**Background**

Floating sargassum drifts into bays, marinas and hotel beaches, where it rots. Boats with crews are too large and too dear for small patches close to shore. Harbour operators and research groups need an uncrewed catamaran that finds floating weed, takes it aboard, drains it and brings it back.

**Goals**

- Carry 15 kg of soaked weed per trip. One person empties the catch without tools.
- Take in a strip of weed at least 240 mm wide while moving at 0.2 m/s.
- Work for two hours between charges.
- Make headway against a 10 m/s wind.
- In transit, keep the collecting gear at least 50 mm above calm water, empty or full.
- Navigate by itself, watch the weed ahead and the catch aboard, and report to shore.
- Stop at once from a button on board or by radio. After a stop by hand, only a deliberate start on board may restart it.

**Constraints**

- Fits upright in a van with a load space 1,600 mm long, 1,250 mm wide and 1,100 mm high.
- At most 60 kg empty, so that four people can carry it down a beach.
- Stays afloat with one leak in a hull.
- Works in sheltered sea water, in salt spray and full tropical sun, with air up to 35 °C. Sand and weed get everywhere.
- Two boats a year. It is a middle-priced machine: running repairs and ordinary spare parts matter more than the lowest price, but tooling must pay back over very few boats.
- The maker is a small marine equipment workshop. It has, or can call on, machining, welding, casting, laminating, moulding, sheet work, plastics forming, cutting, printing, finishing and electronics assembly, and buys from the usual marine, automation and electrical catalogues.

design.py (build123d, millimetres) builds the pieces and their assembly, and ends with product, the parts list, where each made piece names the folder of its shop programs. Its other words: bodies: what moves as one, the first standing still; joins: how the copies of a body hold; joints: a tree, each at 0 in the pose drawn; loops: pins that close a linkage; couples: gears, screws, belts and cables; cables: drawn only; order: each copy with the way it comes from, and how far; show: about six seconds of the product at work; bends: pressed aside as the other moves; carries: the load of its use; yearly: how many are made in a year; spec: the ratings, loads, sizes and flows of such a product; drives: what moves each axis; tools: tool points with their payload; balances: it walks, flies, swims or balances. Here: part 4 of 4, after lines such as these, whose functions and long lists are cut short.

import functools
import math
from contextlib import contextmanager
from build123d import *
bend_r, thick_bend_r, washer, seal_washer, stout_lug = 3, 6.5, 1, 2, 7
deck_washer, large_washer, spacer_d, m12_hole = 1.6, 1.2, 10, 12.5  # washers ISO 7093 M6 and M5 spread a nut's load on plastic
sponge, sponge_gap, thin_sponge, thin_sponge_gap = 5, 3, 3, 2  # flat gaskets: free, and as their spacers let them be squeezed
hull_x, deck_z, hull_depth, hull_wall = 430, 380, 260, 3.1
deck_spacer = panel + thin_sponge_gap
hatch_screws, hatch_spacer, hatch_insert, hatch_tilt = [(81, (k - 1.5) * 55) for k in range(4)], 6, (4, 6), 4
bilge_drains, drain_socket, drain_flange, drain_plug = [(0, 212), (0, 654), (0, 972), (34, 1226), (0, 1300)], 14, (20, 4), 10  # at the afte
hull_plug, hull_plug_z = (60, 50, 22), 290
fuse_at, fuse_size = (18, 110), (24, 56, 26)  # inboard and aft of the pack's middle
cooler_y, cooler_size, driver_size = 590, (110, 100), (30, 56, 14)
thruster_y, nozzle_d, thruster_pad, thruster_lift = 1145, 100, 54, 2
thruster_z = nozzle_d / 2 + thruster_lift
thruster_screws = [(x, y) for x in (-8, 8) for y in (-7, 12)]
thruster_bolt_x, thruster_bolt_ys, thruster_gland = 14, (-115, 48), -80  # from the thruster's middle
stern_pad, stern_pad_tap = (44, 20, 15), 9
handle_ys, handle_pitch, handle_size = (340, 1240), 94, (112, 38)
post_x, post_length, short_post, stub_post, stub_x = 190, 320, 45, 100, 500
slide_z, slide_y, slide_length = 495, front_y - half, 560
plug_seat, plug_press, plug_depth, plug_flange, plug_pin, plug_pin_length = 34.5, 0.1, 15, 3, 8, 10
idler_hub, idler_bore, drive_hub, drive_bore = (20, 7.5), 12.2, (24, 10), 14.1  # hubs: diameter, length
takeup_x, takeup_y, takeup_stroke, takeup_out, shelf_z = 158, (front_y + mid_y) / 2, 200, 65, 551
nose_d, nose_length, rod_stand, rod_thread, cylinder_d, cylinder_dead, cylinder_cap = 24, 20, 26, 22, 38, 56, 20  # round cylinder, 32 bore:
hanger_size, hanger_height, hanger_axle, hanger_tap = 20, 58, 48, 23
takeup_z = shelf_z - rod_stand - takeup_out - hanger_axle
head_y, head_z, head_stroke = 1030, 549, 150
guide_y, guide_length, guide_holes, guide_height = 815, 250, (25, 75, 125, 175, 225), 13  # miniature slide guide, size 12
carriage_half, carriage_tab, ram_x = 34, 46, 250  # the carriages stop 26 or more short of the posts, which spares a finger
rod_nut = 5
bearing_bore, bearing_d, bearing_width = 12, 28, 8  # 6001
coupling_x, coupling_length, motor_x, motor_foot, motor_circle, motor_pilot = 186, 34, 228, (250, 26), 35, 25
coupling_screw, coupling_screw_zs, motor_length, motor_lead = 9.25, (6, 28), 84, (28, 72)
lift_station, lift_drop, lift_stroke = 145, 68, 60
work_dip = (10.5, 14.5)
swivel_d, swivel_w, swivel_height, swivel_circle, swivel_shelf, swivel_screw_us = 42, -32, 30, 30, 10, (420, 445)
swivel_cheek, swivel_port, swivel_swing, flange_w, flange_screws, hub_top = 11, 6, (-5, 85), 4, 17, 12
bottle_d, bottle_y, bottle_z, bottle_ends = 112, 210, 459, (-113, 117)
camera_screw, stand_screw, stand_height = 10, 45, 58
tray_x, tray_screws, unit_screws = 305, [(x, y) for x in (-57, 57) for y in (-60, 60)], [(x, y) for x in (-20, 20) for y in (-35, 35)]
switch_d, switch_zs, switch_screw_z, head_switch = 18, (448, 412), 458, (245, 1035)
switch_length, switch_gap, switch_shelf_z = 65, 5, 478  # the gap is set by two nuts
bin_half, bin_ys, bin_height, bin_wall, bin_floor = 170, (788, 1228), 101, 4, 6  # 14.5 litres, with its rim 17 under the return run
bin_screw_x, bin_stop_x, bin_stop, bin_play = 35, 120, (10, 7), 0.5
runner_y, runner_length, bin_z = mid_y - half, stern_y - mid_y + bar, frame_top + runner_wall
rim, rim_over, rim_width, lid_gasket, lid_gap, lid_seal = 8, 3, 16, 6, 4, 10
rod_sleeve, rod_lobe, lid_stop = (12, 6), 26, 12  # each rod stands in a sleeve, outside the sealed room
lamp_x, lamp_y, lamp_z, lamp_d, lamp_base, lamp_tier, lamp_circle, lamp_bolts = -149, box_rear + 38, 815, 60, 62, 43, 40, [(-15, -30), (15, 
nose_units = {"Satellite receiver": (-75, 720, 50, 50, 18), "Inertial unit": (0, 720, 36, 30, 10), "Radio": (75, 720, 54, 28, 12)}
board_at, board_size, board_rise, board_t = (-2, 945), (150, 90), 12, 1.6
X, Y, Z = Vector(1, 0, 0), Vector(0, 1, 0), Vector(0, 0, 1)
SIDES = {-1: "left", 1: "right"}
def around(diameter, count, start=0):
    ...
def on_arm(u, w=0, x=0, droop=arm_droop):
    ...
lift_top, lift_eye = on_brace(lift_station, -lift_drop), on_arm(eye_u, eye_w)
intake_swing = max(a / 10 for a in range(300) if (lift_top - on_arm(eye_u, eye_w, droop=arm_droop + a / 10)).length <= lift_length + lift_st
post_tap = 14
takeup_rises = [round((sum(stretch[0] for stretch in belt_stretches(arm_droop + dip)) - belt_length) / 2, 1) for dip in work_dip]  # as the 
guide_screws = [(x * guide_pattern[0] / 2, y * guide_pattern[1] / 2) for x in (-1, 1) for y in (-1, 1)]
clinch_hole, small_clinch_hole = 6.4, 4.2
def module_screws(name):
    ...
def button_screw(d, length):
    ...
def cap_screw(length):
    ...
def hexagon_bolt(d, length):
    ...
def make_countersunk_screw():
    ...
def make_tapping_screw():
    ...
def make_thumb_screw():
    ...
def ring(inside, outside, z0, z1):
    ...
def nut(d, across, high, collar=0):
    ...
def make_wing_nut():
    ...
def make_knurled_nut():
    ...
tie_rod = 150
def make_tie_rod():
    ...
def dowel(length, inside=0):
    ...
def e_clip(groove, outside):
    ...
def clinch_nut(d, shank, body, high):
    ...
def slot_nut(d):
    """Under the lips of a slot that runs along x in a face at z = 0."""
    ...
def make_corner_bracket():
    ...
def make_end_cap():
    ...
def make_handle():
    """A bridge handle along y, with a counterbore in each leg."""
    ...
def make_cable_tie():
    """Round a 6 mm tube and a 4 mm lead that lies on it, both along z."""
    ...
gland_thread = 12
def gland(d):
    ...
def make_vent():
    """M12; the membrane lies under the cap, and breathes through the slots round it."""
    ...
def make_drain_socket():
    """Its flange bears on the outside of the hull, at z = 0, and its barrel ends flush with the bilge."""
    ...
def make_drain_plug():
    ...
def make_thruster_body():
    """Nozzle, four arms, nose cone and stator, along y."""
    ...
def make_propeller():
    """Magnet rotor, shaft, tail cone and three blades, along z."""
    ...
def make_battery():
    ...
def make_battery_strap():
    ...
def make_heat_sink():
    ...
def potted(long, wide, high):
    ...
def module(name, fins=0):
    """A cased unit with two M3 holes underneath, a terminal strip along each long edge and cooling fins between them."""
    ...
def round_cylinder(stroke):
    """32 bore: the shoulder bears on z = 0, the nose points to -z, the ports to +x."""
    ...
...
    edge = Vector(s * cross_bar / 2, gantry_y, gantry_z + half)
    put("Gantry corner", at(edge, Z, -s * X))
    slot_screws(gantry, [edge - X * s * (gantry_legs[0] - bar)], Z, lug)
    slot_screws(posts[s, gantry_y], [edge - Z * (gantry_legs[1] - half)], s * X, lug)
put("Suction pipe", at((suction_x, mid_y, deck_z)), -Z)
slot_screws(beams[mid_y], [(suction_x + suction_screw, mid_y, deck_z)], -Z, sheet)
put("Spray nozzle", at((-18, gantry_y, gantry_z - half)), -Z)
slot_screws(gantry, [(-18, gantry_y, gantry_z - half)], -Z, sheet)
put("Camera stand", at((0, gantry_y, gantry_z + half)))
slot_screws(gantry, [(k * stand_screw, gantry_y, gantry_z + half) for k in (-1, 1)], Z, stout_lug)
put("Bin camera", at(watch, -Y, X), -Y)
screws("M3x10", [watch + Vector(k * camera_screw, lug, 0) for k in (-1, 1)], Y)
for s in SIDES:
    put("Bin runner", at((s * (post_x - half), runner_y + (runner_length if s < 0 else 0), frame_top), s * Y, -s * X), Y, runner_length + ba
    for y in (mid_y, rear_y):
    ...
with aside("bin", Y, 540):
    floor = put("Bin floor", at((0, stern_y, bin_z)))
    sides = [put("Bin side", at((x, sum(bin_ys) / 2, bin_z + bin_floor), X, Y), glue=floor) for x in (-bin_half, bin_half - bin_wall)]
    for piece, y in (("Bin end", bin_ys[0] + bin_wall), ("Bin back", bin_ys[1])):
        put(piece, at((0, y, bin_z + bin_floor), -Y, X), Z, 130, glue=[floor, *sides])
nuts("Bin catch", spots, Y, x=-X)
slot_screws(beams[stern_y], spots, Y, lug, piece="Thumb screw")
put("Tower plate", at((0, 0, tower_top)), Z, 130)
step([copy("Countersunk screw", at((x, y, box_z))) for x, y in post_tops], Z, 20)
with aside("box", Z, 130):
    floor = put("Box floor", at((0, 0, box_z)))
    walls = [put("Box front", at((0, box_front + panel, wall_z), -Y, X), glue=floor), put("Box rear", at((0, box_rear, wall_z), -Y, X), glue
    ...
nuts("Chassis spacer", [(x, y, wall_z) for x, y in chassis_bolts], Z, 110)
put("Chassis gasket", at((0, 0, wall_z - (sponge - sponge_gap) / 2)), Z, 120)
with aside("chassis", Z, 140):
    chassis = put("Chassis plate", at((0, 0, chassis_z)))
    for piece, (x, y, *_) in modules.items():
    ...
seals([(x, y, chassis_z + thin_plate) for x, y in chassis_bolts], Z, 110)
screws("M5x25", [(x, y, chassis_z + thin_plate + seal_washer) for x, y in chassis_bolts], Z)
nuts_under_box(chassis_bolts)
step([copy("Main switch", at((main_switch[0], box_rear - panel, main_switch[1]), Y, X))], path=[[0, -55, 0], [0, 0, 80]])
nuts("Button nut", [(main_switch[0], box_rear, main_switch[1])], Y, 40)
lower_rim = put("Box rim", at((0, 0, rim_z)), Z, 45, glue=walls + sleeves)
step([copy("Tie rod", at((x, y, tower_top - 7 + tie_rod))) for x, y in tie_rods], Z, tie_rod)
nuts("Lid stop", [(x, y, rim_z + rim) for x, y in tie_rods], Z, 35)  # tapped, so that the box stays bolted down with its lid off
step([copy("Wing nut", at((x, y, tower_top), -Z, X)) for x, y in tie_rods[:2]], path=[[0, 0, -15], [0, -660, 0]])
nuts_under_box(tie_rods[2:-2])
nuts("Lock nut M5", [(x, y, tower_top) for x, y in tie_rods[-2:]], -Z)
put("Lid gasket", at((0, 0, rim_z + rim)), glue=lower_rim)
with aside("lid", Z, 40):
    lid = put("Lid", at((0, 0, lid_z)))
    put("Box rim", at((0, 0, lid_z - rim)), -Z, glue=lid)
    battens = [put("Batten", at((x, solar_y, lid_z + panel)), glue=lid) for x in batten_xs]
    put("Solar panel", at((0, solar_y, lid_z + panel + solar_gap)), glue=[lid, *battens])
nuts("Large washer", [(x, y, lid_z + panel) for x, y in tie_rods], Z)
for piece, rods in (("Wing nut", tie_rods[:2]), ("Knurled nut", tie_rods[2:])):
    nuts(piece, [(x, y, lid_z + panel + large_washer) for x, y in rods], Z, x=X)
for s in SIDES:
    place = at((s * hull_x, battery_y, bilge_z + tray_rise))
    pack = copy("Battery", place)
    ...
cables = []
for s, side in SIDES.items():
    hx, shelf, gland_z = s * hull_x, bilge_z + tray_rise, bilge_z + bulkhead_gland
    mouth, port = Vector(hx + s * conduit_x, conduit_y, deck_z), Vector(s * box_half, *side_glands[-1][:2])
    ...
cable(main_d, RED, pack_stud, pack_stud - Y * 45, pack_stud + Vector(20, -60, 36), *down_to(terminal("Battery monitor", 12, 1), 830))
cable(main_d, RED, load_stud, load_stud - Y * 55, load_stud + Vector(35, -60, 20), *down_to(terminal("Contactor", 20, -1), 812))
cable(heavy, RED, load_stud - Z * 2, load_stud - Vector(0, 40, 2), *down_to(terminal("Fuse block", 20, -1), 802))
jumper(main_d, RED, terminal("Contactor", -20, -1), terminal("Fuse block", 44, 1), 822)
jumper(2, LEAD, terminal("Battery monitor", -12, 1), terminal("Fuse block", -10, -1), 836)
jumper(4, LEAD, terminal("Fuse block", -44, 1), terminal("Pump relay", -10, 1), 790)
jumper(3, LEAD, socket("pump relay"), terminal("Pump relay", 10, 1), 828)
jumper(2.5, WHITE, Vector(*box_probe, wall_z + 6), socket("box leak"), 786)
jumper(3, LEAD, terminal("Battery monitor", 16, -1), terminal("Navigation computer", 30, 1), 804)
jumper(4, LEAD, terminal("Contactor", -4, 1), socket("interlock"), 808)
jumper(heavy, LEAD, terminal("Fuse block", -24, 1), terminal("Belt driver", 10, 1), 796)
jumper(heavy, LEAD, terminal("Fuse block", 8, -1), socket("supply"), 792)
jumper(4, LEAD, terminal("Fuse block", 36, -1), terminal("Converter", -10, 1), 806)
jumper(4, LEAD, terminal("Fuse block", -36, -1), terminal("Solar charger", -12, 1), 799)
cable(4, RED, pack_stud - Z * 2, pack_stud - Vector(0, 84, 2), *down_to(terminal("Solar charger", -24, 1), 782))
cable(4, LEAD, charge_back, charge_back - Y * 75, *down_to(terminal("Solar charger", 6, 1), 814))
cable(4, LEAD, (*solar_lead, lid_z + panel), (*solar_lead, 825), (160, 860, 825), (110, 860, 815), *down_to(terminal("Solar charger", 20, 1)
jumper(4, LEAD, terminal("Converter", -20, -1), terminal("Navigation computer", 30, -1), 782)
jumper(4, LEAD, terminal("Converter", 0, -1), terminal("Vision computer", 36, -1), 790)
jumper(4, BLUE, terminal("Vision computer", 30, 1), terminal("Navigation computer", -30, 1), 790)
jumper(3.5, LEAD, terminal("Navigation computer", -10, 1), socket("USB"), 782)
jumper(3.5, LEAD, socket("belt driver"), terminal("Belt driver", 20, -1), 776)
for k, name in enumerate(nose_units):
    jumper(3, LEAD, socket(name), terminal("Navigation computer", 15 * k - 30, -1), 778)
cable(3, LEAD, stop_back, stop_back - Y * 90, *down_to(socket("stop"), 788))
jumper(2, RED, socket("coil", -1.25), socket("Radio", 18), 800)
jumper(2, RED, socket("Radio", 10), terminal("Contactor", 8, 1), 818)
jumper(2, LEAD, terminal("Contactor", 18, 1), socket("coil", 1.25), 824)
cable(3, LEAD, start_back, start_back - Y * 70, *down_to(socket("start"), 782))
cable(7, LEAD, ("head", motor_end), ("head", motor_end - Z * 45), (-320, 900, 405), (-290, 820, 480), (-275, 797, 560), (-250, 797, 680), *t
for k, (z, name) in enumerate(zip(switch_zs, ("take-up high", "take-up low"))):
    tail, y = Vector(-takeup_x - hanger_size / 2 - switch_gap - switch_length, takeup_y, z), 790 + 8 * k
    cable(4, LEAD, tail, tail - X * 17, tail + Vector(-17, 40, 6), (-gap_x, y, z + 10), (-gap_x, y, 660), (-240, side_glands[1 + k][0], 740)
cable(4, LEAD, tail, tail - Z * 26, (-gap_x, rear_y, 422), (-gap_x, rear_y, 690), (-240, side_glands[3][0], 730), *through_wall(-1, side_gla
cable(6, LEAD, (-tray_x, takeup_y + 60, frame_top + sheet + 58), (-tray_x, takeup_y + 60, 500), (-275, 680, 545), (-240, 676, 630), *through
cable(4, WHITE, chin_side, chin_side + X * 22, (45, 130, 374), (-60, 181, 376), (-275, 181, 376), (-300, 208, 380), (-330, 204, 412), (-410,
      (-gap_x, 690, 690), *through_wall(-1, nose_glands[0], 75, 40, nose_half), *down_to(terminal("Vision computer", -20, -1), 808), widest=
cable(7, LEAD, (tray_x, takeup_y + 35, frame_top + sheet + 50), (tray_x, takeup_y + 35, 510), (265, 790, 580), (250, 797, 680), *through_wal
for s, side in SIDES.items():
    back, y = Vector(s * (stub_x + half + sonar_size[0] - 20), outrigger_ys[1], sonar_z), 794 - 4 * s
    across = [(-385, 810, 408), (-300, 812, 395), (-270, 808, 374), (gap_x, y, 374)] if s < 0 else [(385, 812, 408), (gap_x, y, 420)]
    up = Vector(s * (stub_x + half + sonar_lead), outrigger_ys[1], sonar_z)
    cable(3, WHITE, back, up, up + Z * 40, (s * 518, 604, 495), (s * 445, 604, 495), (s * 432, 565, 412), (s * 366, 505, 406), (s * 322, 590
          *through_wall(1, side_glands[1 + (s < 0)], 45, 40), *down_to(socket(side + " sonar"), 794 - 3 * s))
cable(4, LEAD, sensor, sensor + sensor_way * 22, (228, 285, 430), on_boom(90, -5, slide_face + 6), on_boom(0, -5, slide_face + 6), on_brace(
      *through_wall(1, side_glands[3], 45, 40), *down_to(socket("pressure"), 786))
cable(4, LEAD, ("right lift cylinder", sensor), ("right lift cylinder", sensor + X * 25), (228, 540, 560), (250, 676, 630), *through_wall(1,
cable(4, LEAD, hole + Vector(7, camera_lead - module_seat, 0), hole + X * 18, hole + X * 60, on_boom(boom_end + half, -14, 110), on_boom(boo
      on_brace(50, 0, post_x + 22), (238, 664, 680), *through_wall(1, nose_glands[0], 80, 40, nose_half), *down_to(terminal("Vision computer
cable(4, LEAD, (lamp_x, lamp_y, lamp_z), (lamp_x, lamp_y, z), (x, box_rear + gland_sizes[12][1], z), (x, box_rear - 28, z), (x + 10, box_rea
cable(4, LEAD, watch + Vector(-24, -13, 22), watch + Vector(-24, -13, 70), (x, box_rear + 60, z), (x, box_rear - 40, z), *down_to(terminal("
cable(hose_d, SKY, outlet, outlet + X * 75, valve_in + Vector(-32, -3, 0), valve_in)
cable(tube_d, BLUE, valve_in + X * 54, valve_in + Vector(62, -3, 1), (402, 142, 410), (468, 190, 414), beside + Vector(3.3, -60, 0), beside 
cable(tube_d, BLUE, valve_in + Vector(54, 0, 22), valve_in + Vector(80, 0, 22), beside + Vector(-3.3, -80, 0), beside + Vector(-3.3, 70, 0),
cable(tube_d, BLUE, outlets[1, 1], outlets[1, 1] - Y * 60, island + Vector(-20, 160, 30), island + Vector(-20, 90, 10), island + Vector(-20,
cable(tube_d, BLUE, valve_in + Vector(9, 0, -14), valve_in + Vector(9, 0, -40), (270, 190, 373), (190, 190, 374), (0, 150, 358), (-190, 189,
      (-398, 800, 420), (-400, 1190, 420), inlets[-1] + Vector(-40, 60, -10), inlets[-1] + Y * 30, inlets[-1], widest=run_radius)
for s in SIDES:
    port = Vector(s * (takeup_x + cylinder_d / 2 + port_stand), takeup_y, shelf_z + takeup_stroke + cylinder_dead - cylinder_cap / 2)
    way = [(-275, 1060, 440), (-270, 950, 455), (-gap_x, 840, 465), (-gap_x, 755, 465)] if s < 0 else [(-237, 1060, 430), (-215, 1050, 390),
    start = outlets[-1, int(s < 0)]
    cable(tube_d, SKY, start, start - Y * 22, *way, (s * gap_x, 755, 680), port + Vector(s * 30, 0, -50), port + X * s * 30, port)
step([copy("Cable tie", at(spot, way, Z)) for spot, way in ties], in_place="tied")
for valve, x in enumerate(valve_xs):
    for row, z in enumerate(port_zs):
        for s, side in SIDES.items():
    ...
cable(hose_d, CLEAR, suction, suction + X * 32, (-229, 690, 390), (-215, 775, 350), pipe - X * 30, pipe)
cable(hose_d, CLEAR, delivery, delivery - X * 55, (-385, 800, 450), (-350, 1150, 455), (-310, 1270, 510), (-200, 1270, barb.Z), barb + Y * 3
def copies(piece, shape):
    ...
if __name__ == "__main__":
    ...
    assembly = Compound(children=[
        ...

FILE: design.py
        *copies("Screw M3x16", cap_screw(16)),  # Screw M3x16
        *copies("Hatch screw", button_screw(3, 10)),  # Hatch screw
        *copies("Sealing screw", cap_screw(8)),  # Sealing screw
        *copies("Countersunk screw", make_countersunk_screw()),  # Countersunk screw
        *copies("Tapping screw", make_tapping_screw()),  # Tapping screw
        *copies("Thumb screw", make_thumb_screw()),  # Thumb screw
        *copies("Slot nut M5", slot_nut(5)),  # Slot nut M5
        *copies("Slot nut M3", slot_nut(3)),  # Slot nut M3
        *copies("Corner bracket", make_corner_bracket()),  # Corner bracket
        *copies("End cap", make_end_cap()),  # End cap
        *copies("Handle", make_handle()),  # Handle
        *copies("Washer M5", ring(5.3, 10, 0, washer)),  # Washer M5
        *copies("Deck washer", ring(6.4, 18, 0, deck_washer)),  # Deck washer
        *copies("Large washer", ring(5.3, 15, 0, large_washer)),  # Large washer
        *copies("Deck bolt", hexagon_bolt(6, 25)),  # Deck bolt
        *copies("Lock nut M6", nut(6, 10, 5.2, 1.8)),  # Lock nut M6
        *copies("Cable tie", make_cable_tie()),  # Cable tie
        *copies("Nut M3", nut(3, 5.5, 2.4)),  # Nut M3
        *copies("Lock nut M5", nut(5, 8, 4.7, 1.5)),  # Lock nut M5
        *copies("Knurled nut", make_knurled_nut()),  # Knurled nut
        *copies("Sealing washer", ring(5.1, 14, 0, seal_washer)),  # Sealing washer
        *copies("Wing nut", make_wing_nut()),  # Wing nut
        *copies("Tie rod", make_tie_rod()),  # Tie rod
        *copies("Insert M4", ring(4, 5, -6, 0)),  # Insert M4
        *copies("Insert M3", ring(3, hatch_insert[0], -hatch_insert[1], 0)),  # Insert M3
        *copies("Clinch nut", clinch_nut(5, clinch_hole, 8.7, 2)),  # Clinch nut
        *copies("Clinch nut M3", clinch_nut(3, small_clinch_hole, 6.3, 1.5)),  # Clinch nut M3
        *copies("Cross pin", dowel(drive_hub[0])),  # Cross pin
        *copies("Spring pin", dowel(plug_pin_length, 2.4)),  # Spring pin
        *copies("Retaining ring 4", e_clip(4, 9)),  # Retaining ring 4
        *copies("Retaining ring 6", e_clip(6, 12)),  # Retaining ring 6
        *copies("Chassis spacer", ring(5.3, spacer_d, 0, sponge_gap)),  # Chassis spacer
        *copies("Deck spacer", ring(5.3, spacer_d, 0, deck_spacer)),  # Deck spacer
        *copies("Hatch spacer", ring(3.2, hatch_spacer, 0, sponge_gap)),  # Hatch spacer
        *copies("Lid stop", ring(5, lid_stop, 0, lid_gap)),  # Lid stop
        *copies("Bin stop", ring(5.3, bin_stop[0], 0, bin_stop[1])),  # Bin stop
        *copies("Board spacer", nut(3, 5.5, board_rise)),  # Board spacer
        *copies("Bearing inner ring", ring(bearing_bore, 17.1, 0, bearing_width)),  # Bearing inner ring
        *copies("Bearing outer ring", ring(17.7, bearing_d, 0, bearing_width)),  # Bearing outer ring
        *copies("Gland M12", gland(12)),  # Gland M12
        *copies("Gland M16", gland(16)),  # Gland M16
        *copies("Gland M25", gland(25)),  # Gland M25
        *copies("Vent", make_vent()),  # Vent
        *copies("Drain socket", make_drain_socket()),  # Drain socket
        *copies("Drain plug", make_drain_plug()),  # Drain plug
        *copies("Lock nut M12", nut(12, 15, 4)),  # Lock nut M12
        *copies("Lock nut M16", nut(16, 20, 5)),  # Lock nut M16
        *copies("Lock nut M25", nut(25, 32, 6)),  # Lock nut M25
        *copies("Nose nut", nut(nose_d, 32, 8)),  # Nose nut
        *copies("Rod nut", nut(10, 16, rod_nut)),  # Rod nut
        *copies("Switch nut", nut(switch_d, 24, 4)),  # Switch nut
        *copies("Button nut", nut(22, 27, 5)),  # Button nut
        *copies("Thruster", make_thruster_body()),  # Thruster
        *copies("Propeller", make_propeller()),  # Propeller
        *copies("Battery", make_battery()),  # Battery
        *copies("Battery strap", make_battery_strap()),  # Battery strap
        *copies("Heat sink", make_heat_sink()),  # Heat sink
        *copies("Thruster controller", potted(*driver_size)),  # Thruster controller
        *copies("Battery fuse", potted(*fuse_size)),  # Battery fuse
        *copies("Hull plug", potted(*hull_plug)),  # Hull plug
        *copies("Leak probe", potted(14, 24, 6)),  # Leak probe
        *copies("Take-up cylinder", round_cylinder(takeup_stroke)),  # Take-up cylinder
        *copies("Take-up piston rod", piston_rod(takeup_stroke)),  # Take-up piston rod
        *copies("Head cylinder", round_cylinder(head_stroke)),  # Head cylinder
        *copies("Head piston rod", piston_rod(head_stroke)),  # Head piston rod
        *copies("Lift cylinder", lift_barrel()),  # Lift cylinder
        *copies("Lift piston rod", make_lift_rod()),  # Lift piston rod
        *copies("Sensing lift cylinder", lift_barrel(sensing=True)),  # Sensing lift cylinder
        *copies("Sensing lift piston rod", make_lift_rod()),  # Sensing lift piston rod
        *copies("Paddle actuator", make_swivel_body()),  # Paddle actuator
        *copies("Paddle actuator shaft", make_swivel_shaft()),  # Paddle actuator shaft
        *copies("Gearmotor", make_gearmotor()),  # Gearmotor
        *copies("Gearmotor shaft", make_gearmotor_shaft()),  # Gearmotor shaft
        *copies("Coupling", make_coupling()),  # Coupling
        *copies("Guide rail", make_guide_rail()),  # Guide rail
        *copies("Guide block", make_guide_block()),  # Guide block
        *copies("Air bottle", make_bottle()),  # Air bottle
        *copies("Bottle regulator", make_bottle_regulator()),  # Bottle regulator
        *copies("Shut-off valve", make_shutoff_valve()),  # Shut-off valve
        *copies("Filter regulator", filter_regulator(regulator_outlets[1:], 1)),  # Filter regulator
        *copies("Take-up regulator", filter_regulator(regulator_outlets, -1)),  # Take-up regulator
        *copies("Valve island", make_valve_island()),  # Valve island
        *copies("Pump", make_pump()),  # Pump
        *copies("Suction pipe", make_suction_pipe()),  # Suction pipe
        *copies("Spray nozzle", make_spray_nozzle()),  # Spray nozzle
        *copies("Proximity switch", make_proximity_switch()),  # Proximity switch
        *copies("Range sensor", make_range_sensor()),  # Range sensor
        *copies("Bow camera", make_camera_module()),  # Bow camera
        *copies("Chin camera", cased_camera(42, 34, 24)),  # Chin camera
        *copies("Bin camera", cased_camera(66, 44, 26)),  # Bin camera
        *copies("Lamp base", make_lamp_base()),  # Lamp base
        *copies("Green tier", make_lamp_tier()),  # Green tier
        *copies("Red tier", make_lamp_tier()),  # Red tier
        *copies("Lamp cap", make_lamp_cap()),  # Lamp cap
        *copies("Stop button", panel_switch(40, 30)),  # Stop button
        *copies("Start button", panel_switch(22, 16)),  # Start button
        *copies("Main switch", make_isolator()),  # Main switch
        *copies("Charging socket", panel_switch(26, 15)),  # Charging socket
        *copies("Solar panel", make_solar_panel()),  # Solar panel
        *copies("Vision computer", module("Vision computer", 14)),  # Vision computer
        *copies("Navigation computer", module("Navigation computer", 11)),  # Navigation computer
        *copies("Converter", module("Converter", 8)),  # Converter
        *copies("Solar charger", module("Solar charger", 6)),  # Solar charger
        *copies("Belt driver", module("Belt driver", 6)),  # Belt driver
        *copies("Fuse block", module("Fuse block", 12)),  # Fuse block
        *copies("Contactor", module("Contactor")),  # Contactor
        *copies("Battery monitor", module("Battery monitor")),  # Battery monitor
        *copies("Pump relay", module("Pump relay")),  # Pump relay
        *copies("Satellite receiver", potted(*nose_units["Satellite receiver"][2:])),  # Satellite receiver
        *copies("Inertial unit", potted(*nose_units["Inertial unit"][2:])),  # Inertial unit
        *copies("Radio", potted(*nose_units["Radio"][2:])),  # Radio
    ])

# material, finish, pieces
made = [
    ("ASA", "white plastic", ["Hull", "Fore bulkhead", "Middle bulkhead", "Aft bulkhead", "Stern bulkhead"]),
    ("acrylic", "#101014 plastic", ["Deck", "Box floor", "Box front", "Box nose side", "Box shoulder", "Box side", "Box rear"]),
    ("acrylic", "#4a4a4c plastic", ["Box rim"]),
    ("acrylic", "#c8c8c4 plastic", ["Lid"]),
    ("acrylic", "#1408b4 plastic", ["Paddle", "Bin floor", "Bin side", "Bin end", "Bin back"]),
    ("acrylic", "clear", ["Camera window"]),
    ("foam", "black rubber", ["Deck gasket"]),
    ("rubber EPDM", "black rubber", ["Roller lagging", "Window seal", "Bottle liner"]),
    ("foam", "#2a2a2a plastic", ["Lid gasket"]),
    ("rubber NBR", "white plastic", ["Belt"]),
    ("aluminium 6063-T6", "aluminium", ["Deck rail", "Cross beam", "Rear beam", "Stern beam", "Short outrigger", "Middle outrigger", "Long outrigger", "Stub post", "Short post", "Tower post", "Brace", "Boom rail", "Cross bar", "Chin bar", "Slide rail", "Intake arm", "Bin runner"]),
    ("aluminium 6061-T6", "aluminium", ["Roller tube", "Axle sleeve", "Head block", "Take-up hanger", "Stern pad"]),
    ("aluminium 5052-H32", "aluminium", ["Backing plate", "Cooling plate", "Nose bracket", "Head tie", "Tower plate", "Chassis plate", "Utility plate", "Lamp bracket"]),
    ("aluminium 5052-H32", "black paint", ["Tee plate", "Link plate", "Cheek plate", "Take-up shelf", "Motor bracket", "Switch bracket", "Switch plate", "Left carriage", "Right carriage"]),
    ("stainless steel 316", "stainless steel", ["Idler axle", "Take-up axle", "Head shaft", "Foot shaft", "Pivot pin", "Clevis pin"]),
    ("acetal (POM)", "#ece6d6 plastic", ["Idler plug", "Drive plug", "Tail plug", "Arm bush", "Scraper"]),
    ("acetal (POM)", "black plastic", ["Foot block"]),
    ("PA12", "black plastic", ["Thruster mount", "Thruster guard", "Battery tray", "Left boom bracket", "Right boom bracket", "Pivot fork", "Arm fork", "Cylinder hanger", "Paddle hub", "Left paddle mount", "Right paddle mount", "Bottle saddle", "Bottle strap", "Camera housing", "Chin mount", "Camera stand", "Sonar holder", "Gantry corner", "Bin catch"]),
    ("FR4", "green plastic", ["Controller board"]),
    ("ASA", "black plastic", ["Deck packing", "Coaming"]),
    ("aluminium 5052-H32", "#141414 paint", ["Intake tie", "Hatch"]),
    ("foam", "black rubber", ["Hatch gasket", "Backing gasket", "Chassis gasket"]),
    ("acrylic", "clear", ["Rod sleeve"]),
    ("acrylic", "#c8c8c4 plastic", ["Batten"]),
]


def thread(d, start, end, pitch=None, male=False):
    return {"male": male, "d": d, "pitch": pitch or {3: 0.5, 4: 0.7, 5: 0.8}[d], "from": list(start), "to": list(end)}


def tapped(d, spots, z0, z1):
    return [thread(d, (x, y, z0), (x, y, z1)) for x, y in spots]


def coaxial(d, pitch, z0, z1, male=False):
    return [thread(d, (0, 0, z0), (0, 0, z1), pitch, male)]


def unit(name, material, finish, grams, threads=()):
    return {"bought": name, "material": material, "finish": finish, "grams": grams, **({"threads": list(threads)} if threads else {})}


def standard(name, material="stainless steel 316"):
    return {"bought": name, "material": material, "finish": "stainless steel"}


RACE = "stainless steel 420"
STEEL, ALLOY, BLACK = ("stainless steel 316", "stainless steel"), ("aluminium 6061-T6", "aluminium"), ("PA6", "black plastic")
THRUSTER = "flooded brushless thruster 12 V 200 W, 35 N, with nozzle and propeller"
TAKEUP, HEAD = (f"round air cylinder 32 x {stroke}, 10 bar, with wiper and throttle fittings" for stroke in (takeup_stroke, head_stroke))
LIFT = f"stainless air cylinder 16 x {lift_stroke}, 10 bar, with rod eye and throttles"
SENSING_LIFT = LIFT + ", and a 5 V analogue position sensor"
SWIVEL = "double-vane rotary air actuator for sea water, IP68, with polymer body, flanged 316 shaft, lip seal and throttles, 90 degrees, 1.5 N m at 6 bar"
MOTOR = "sealed DC gear motor 12 V 40 W, 49:1, 100 rpm, with Hall encoder"
GUIDE = "hard-anodised miniature slide guide, size 12, 250 long, with two polymer-lined blocks"
LAMP = "stack light 12 V 2 W, red and green, IP65"
nose_thread, rod_end = coaxial(nose_d, 2, 0, -nose_length, True), coaxial(10, 1.25, 0, -rod_thread, True)
back_holes = tapped(3, [(-camera_screw, 0), (camera_screw, 0)], 0, 7)
module_names = {
    "Vision computer": ("single-board vision computer 5 V 10 W in a finned case", 260), "Navigation computer": ("single-board computer 5 V 6 W in a finned case", 150),
    "Converter": ("DC-DC converter 12 V to 5 V 10 A", 110), "Solar charger": ("charge controller 12 V 5 A for LiFePO4, with solar and shore inputs and fused output", 120), "Belt driver": ("H-bridge motor driver 12 V 13 A with current sensing", 50),
    "Fuse block": ("blade fuse block 12 V 100 A, two banks of four ways, with negative bus", 190), "Contactor": ("contactor 12 V 80 A with 10 A auxiliary contact, coil 2 W", 160),
    "Battery monitor": ("battery monitor 12 V 100 A, with high-side shunt and serial output", 60), "Pump relay": ("relay module 12 V 20 A, coil 1.2 W, with contact suppressor", 40)}
button_names = {"Stop button": ("one-piece latching emergency stop button 22 mm, IP65", "red plastic"), "Start button": ("one-piece push button 22 mm, IP65", "green plastic"),
                "Charging socket": ("keyed two-pole panel socket 22 mm with cap, 10 A, IP67", "black plastic")}

bought = {
    **{piece: standard(("ISO4762 " if "M3" in piece else "ISO7380 ") + piece.split()[1]) for piece in places if piece.startswith("Screw ")},
    "Countersunk screw": standard("ISO10642 M5x16"), "Tapping screw": standard("TAPPING 2.9x9.5"), "Nut M3": standard("ISO4032 M3"), "Lock nut M5": standard("ISO7040 M5"), "Washer M5": standard("ISO7089 M5"),
    "Knurled nut": unit("low knurled nut M5, 20 x 5", *STEEL, 9, coaxial(5, 0.8, 0, 5)), "Wing nut": standard("DIN315 M5"), "Tie rod": standard(f"ROD M5x{tie_rod}"), "Rod nut": standard("ISO4035 M10x1.25"),
    "Cross pin": standard("ISO2338 4x24"), "Retaining ring 4": standard("DIN6799 4"), "Retaining ring 6": standard("DIN6799 6"), "Clinch nut": standard("CLINCH M5"), "Clinch nut M3": standard("CLINCH M3"),
    "Frame bolt": standard("ISO4017 M5x40"), "Hatch screw": standard("ISO7380 M3x10") | {"finish": "blackened steel"},
    "Sealing screw": unit("socket cap sealing screw M3 x 8, with an O-ring under its head", *STEEL, 0.8, coaxial(3, 0.5, 0, -8, True)),
    "Insert M3": {"bought": "INSERT M3x6"}, "Insert M4": {"bought": "INSERT M4x6"}, "Bearing inner ring": standard("BEARING 6001", RACE), "Bearing outer ring": standard("BEARING 6001", RACE),  # sealed on both sides
    "Spring pin": unit(f"spring pin ISO 8752 4 x {plug_pin_length}", "stainless spring steel 301", "stainless steel", 0.6),
    "Sealing washer": unit("sealing washer M5 x 14, stainless with bonded EPDM", *STEEL, 1.1),
    "Thumb screw": unit("knurled thumb screw DIN 464 M5 x 10", *STEEL, 15, coaxial(5, 0.8, 0, -10, True)),
    **{f"Slot nut M{d}": unit(f"T-slot nut M{d} with spring ball, slot 6", *STEEL, 2.5, tapped(d, [(0, 0)], -0.8, -5.3)) for d in (3, 5)},
    "Corner bracket": unit("corner bracket 20 x 28 for slot profile", "aluminium A380", "black paint", 11),
    "End cap": unit("end cap 20 x 20 for slot profile, with ribbed peg", *BLACK, 1.4),
    "Handle": unit(f"bridge handle for slot profile, holes {handle_pitch} apart", "PA6-GF30", "black plastic", 32),
    "Deck washer": unit("large washer ISO 7093 6.4 x 18", *STEEL, 2.8), "Large washer": unit("large washer ISO 7093 5.3 x 15", *STEEL, 1.5), "Deck bolt": standard("ISO4017 M6x25"), "Lock nut M6": standard("ISO7040 M6"),
    "Cable tie": unit("cable tie 2.5 wide, UV-proof, cut short", *BLACK, 0.2),
    "Chassis spacer": unit("spacer 5.3 x 10 x 3", *ALLOY, 0.5), "Bin stop": unit("spacer 5.3 x 10 x 7", *ALLOY, 1), "Deck spacer": unit("spacer 5.3 x 10 x 7", *ALLOY, 1),
    "Hatch spacer": unit("spacer 3.2 x 6 x 3", *ALLOY, 0.2), "Lid stop": unit("knurled ring nut M5, 12 x 4", *STEEL, 3, coaxial(5, 0.8, 0, lid_gap)),
    "Board spacer": unit(f"hexagon spacer M3 x {board_rise}, tapped through", "brass C360", "brass", 1.9, tapped(3, [(0, 0)], 0, board_rise)),
    "Vent": unit("screw-in membrane vent M12 x 1.5, IP68, with O-ring", *BLACK, 3, coaxial(12, 1.5, 0, -gland_thread, True)),

    "Drain socket": unit("flanged drain socket M10, for bonding", "ABS", "white plastic", 1.5, coaxial(drain_plug, 1.5, drain_flange[1], -hull_wall)),
    "Drain plug": unit("slotted drain plug M10 with O-ring", "acetal (POM)", "white plastic", 1.5, coaxial(drain_plug, 1.5, 0, -7, True)),
    "Heat sink": unit("extruded heat sink 60 x 84 x 25, black anodised", "aluminium 6063-T6", "black paint", 98),
    "Battery strap": unit("polyester webbing strap 25 wide with cam buckle", "fabric", "black plastic", 25),
    **{f"Gland M{d}": unit(f"{'conduit fitting' if d == 25 else 'cable gland'} M{d} x 1.5, IP68, long thread with O-ring", *BLACK, grams, coaxial(d, 1.5, 0, -gland_thread, True)) for d, grams in ((12, 4), (16, 7), (25, 22))},
    **{f"Lock nut M{d}": unit(f"gland lock nut M{d} x 1.5", *BLACK, grams, coaxial(d, 1.5, 0, high)) for d, high, grams in ((12, 4, 0.5), (16, 5, 1), (25, 6, 3))},
    "Nose nut": unit("cylinder mounting nut M24 x 2", *STEEL, 27, coaxial(nose_d, 2, 0, 8)),
    "Switch nut": unit("sensor lock nut M18 x 1", *STEEL, 8, coaxial(switch_d, 1, 0, 4)),
    "Button nut": unit("panel nut M22 x 1", *BLACK, 2, coaxial(22, 1, 0, 5)),
    "Thruster": unit(THRUSTER, "PC", "black plastic", 260, tapped(3, thruster_screws, thruster_pad, thruster_pad - 7)),
    "Propeller": unit(THRUSTER, "PC", "#1c5aa8 plastic", 130),
    "Battery": unit("LiFePO4 battery 12.8 V 15 Ah, 30 A, with protection board, thermistor and keyed socket", "ABS", "black plastic", 1900),
    "Thruster controller": unit("potted reversing brushless motor controller 12 V 30 A", *ALLOY, 45),
    "Battery fuse": unit("sealed fuse holder with 30 A fuse", *BLACK, 35),
    "Hull plug": unit("keyed plug and socket, three poles of 45 A and five for signals, IP67", *BLACK, 55),
    "Leak probe": unit("leak probe 5 V", "PC", "blue plastic", 3),
    "Take-up cylinder": unit(TAKEUP, *ALLOY, 350, nose_thread), "Take-up piston rod": unit(TAKEUP, *STEEL, 270, rod_end),
    "Head cylinder": unit(HEAD, *ALLOY, 305, nose_thread), "Head piston rod": unit(HEAD, *STEEL, 225, rod_end),
    "Lift cylinder": unit(LIFT, *STEEL, 125), "Lift piston rod": unit(LIFT, *STEEL, 55),
    "Sensing lift cylinder": unit(SENSING_LIFT, *STEEL, 140), "Sensing lift piston rod": unit(SENSING_LIFT, *STEEL, 55),
    "Paddle actuator": unit(SWIVEL, "PP-GF30", "black plastic", 70, tapped(4, around(swivel_circle, 3, 90), 0, 9)),
    "Paddle actuator shaft": unit(SWIVEL, *STEEL, 45, tapped(3, around(flange_screws, 4, 45), flange_w - swivel_w, swivel_height + 0.5)),
    "Gearmotor": unit(MOTOR, ALLOY[0], "black paint", 540, tapped(4, around(motor_circle, 4, 45), 0, -8)), "Gearmotor shaft": unit(MOTOR, *STEEL, 22),
    "Coupling": unit("clamping jaw coupling 25 x 34, bores 8 and 12, 6 N m", *ALLOY, 34, [thread(3, (coupling_screw, -0.5, z), (coupling_screw, -8, z)) for z in coupling_screw_zs]),
    "Guide rail": unit(GUIDE, *ALLOY, 55), "Guide block": unit(GUIDE, *ALLOY, 18, tapped(3, guide_screws, guide_height, guide_height - 4)),
    "Air bottle": unit("carbon-wrapped air bottle 1.1 l, 300 bar, neck M18 x 1.5", ALLOY[0], "#4c4e50 paint", 1150, coaxial(18, 1.5, bottle_ends[1], bottle_ends[1] - 18)),
    "Bottle regulator": unit("bottle regulator 300 to 8 bar with gauge, 5 V bottle pressure sensor, fill nipple and burst disc", ALLOY[0], "black paint", 290, coaxial(18, 1.5, 0, -15, True)),
    "Shut-off valve": unit("venting shut-off valve with 10 bar relief and three outlets", *STEEL, 90),
    "Filter regulator": unit("air filter regulator 0.5 to 8 bar with gauge, flow from right to left", *ALLOY, 230),
    "Take-up regulator": unit("relieving air filter regulator 0.2 to 2 bar with inlet check valve, gauge and twin outlet, flow from left to right", *ALLOY, 250),
    "Valve island": unit("valve island of a soft-start dump valve and three closed-centre 5/3 solenoid valves, 12 V 1 W a coil, with a regulator plate, twin fittings and silencers, IP65", ALLOY[0], "dark grey paint", 880, tapped(4, unit_screws, 0, 9)),
    "Pump": unit("self-priming diaphragm pump 12 V 30 W, 4 l/min, IP65", ALLOY[0], "dark grey paint", 600, tapped(4, unit_screws, 0, 9)),
    "Suction pipe": unit("suction pipe with strainer, hose barb and lug", "PVC", "grey plastic", 45),
    "Spray nozzle": unit("flat-jet nozzle with hose barb and bracket", *BLACK, 12),
    "Proximity switch": unit("inductive proximity switch M18, 8 mm on all metals, 12 V, NPN open collector, IP67", "PBT-GF30", "orange plastic", 47, coaxial(switch_d, 1, 9, switch_length - 10, True)),
    "Range sensor": unit("waterproof ultrasonic range sensor 5 V", *BLACK, 18),
    "Bow camera": unit("USB camera module 5 V 1 W with eight lamps", "FR4", "#12302c plastic", 22),
    "Chin camera": unit("waterproof USB camera 5 V 1 W, 42 x 34", "PC", "black plastic", 55, back_holes),
    "Bin camera": unit("waterproof USB camera 5 V 1 W, 66 x 44", "PC", "black plastic", 95, back_holes),
    "Lamp base": unit(LAMP, "PC", "white plastic", 90, tapped(4, around(lamp_circle, 3, 90), 0, 11)), "Green tier": unit(LAMP, "PC", "#10d040 plastic", 45),
    "Red tier": unit(LAMP, "PC", "#c01424 plastic", 45), "Lamp cap": unit(LAMP, "PC", "white plastic", 10),
    **{piece: unit(name, "PA6", finish, 45, coaxial(22, 1, 0, -16, True)) for piece, (name, finish) in button_names.items()},
    "Main switch": unit("battery isolator for a 22 mm hole, 12 V 100 A, with M8 studs, IP65", *BLACK, 130, coaxial(22, 1, 0, 16, True)),
    "Solar panel": unit("thin solar panel 18 V 18 W", "PET", "#141c34 plastic", 330),
    **{piece: unit(name, ALLOY[0], "dark grey paint", grams, tapped(3, module_screws(piece), 0, 7)) for piece, (name, grams) in module_names.items()},
    "Satellite receiver": unit("GPS receiver with antenna 5 V", "ABS", "black plastic", 35), "Inertial unit": unit("inertial unit with compass 5 V", "ABS", "blue plastic", 12),
    "Radio": unit("telemetry and remote-stop radio 5 V", "ABS", "black plastic", 25),
}
pieces = {piece: {"folder": piece.lower().replace("-", "").replace(" ", "_"), "material": material, "finish": finish} for material, finish, names in made for piece in names} | bought
pieces["Tower post"]["threads"] = tapped(5, [(0, 0)], post_length, post_length - post_tap)
pieces["Stern pad"]["threads"] = tapped(5, [(s * thruster_bolt_x, 0) for s in SIDES], 0, stern_pad_tap)
pieces["Take-up hanger"]["threads"] = coaxial(10, 1.25, 0, -hanger_tap)
pieces["Scraper"]["flexible"] = True


def joint(name, kind, on, spot, axis, travel=None, moves=None):
    return {"name": name, "type": kind, "on": on, "moves": moves or name, "at": list(spot), "axis": list(axis), **({"range": list(travel)} if travel else {})}


def drive(name, fixed, moving, rated, peak, speed):
    return {"joint": name, "by": [fixed, moving], "rated": rated, "peak": peak, "speed": speed, "brake": False}


joints = [
    joint("intake", "hinge", "boat", on_arm(0), X, (0, intake_swing)),
    joint("head", "slide", "boat", (ram_x, head_y, slide_z), -Y, (0, head_stroke)) | {"after": {"intake": work_dip[0]}},  # it spreads the catch only with the intake at work, which leaves the take-up 27 to spare at its top and 12 at its foot
    joint("take-up", "slide", "boat", (takeup_x, takeup_y, takeup_z), -Z, (-takeup_out, takeup_stroke - takeup_out)),
    joint("head roller", "hinge", "head", (0, head_y, head_z), -X),
    joint("foot roller", "hinge", "intake", foot, -X),
    joint("take-up roller", "hinge", "take-up", (0, takeup_y, takeup_z), -X),
    *[joint(body, "hinge", "boat", (0, *centre), -X) for body, centre in idlers.items()]]
drives = [  # cylinders work in pairs: the left one is named, and the figures are for both
    drive("head roller", "Gearmotor-1", "Gearmotor shaft-1", 3, 6, 600),
    drive("head", "Head cylinder-1", "Head piston rod-1", 345, 400, 75),  # pull and push at 2.5 bar; the belt asks 170 to 300
    drive("take-up", "Take-up cylinder-1", "Take-up piston rod-1", 160, 320, 75),  # an air spring without a valve, which pushes down only and follows the belt
    drive("intake", "Lift cylinder-1", "Lift piston rod-1", 37, 44, 6)]  # pull and push at 6 bar; the belt asks 27 less the intake's weight, and the shut valve holds it at any depth
loops = []
for n, (s, side) in enumerate(SIDES.items(), 1):
    joints += [
        joint(side + " propeller", "hinge", "boat", (s * hull_x, thruster_y, thruster_z), Y),
        joint(side + " paddle", "hinge", "intake", swivels[s].position, -s * swivel_up, swivel_swing) | {"after": {"intake": work_dip[0]}},  # they swing through the surface, under the bow beam
        joint(side + " lift cylinder", "hinge", "boat", lift_top + X * s * post_x, X, (0, 18)),
        joint(side + " lift rod", "slide", side + " lift cylinder", lift_top + X * s * post_x + lift_way * lift_body, lift_way, (0, lift_stroke))]
    loops += [{"between": [side + " lift rod", "intake"], "at": list(lift_eye + X * s * post_x), "axis": list(X)}]
    drives += [drive(side + " propeller", f"Thruster-{n}", f"Propeller-{n}", 0.4, 0.5, 18000), drive(side + " paddle", f"Paddle actuator-{n}", f"Paddle actuator shaft-{n}", 1.5, 1.5, 60)]

rollers = ("Roller", "Drive plug", "Tail plug", "Idler plug", "Spring pin", "Head shaft", "Foot shaft", "Take-up axle")
screws_turn = lambda turns: {"left propeller": -360 * turns, "right propeller": -360 * turns}  # ahead: both propellers are of one hand
paddles_at = lambda degrees: {"left paddle": degrees, "right paddle": degrees}

product = {
    "name": "Sargassum-collecting catamaran",
    "yearly": 2,
    "balances": True,  # it floats, and lies in a cradle ashore
    "pieces": pieces,
    "bodies": bodies,
    "joins": joins,
    "joints": joints,
    "loops": loops,
    "drives": drives,
    "couples": [{"follows": body, "drive": "head roller", "between": [tube, "Roller lagging-1"], "belt": "Belt-1", **({"crossed": True} if "return" in body else {})}
                for body, tube in tubes.items() if body != "head roller"],
    "bends": [["Belt-1", name] for body in ("head roller", "foot roller", "take-up roller", "take-up") for name in bodies[body] if name.startswith(rollers)] + [["Belt-1", name] for name in (*scraper_set_copies, "Intake tie-1")],
    "tools": [{"on": "Bin floor-1", "at": [0, sum(bin_ys) / 2, bin_z + bin_floor], "payload_kg": 15}],  # the bin brim-full of soaked weed; loose weed weighs about half
    "carries": [{"on": ["Bin floor-1"], "newtons": 150}],
    "cables": cables,
    "order": order,
    "show": [
        {"move": {"intake": work_dip[0], "take-up": -takeup_rises[0], **screws_turn(2)}, "seconds": 1.2},
        {"move": {"head roller": 720, **paddles_at(swivel_swing[1]), **screws_turn(6)}, "seconds": 1.4, "steady": True},
        {"move": {"head roller": 1440, "intake": work_dip[1], "head": head_stroke, "take-up": head_stroke - takeup_rises[1], **paddles_at(0), **screws_turn(10)}, "seconds": 1.6, "steady": True},
        {"move": {"head roller": 2160, "head": 0, "take-up": -takeup_rises[1], **screws_turn(14)}, "seconds": 1.4, "steady": True},
        {"move": {"intake": 0, "take-up": 0, **screws_turn(16)}, "seconds": 1.2}],
    "spec": {"grams": 46000, "volts": 12.8, "size": [1450, 1136, None]},
}
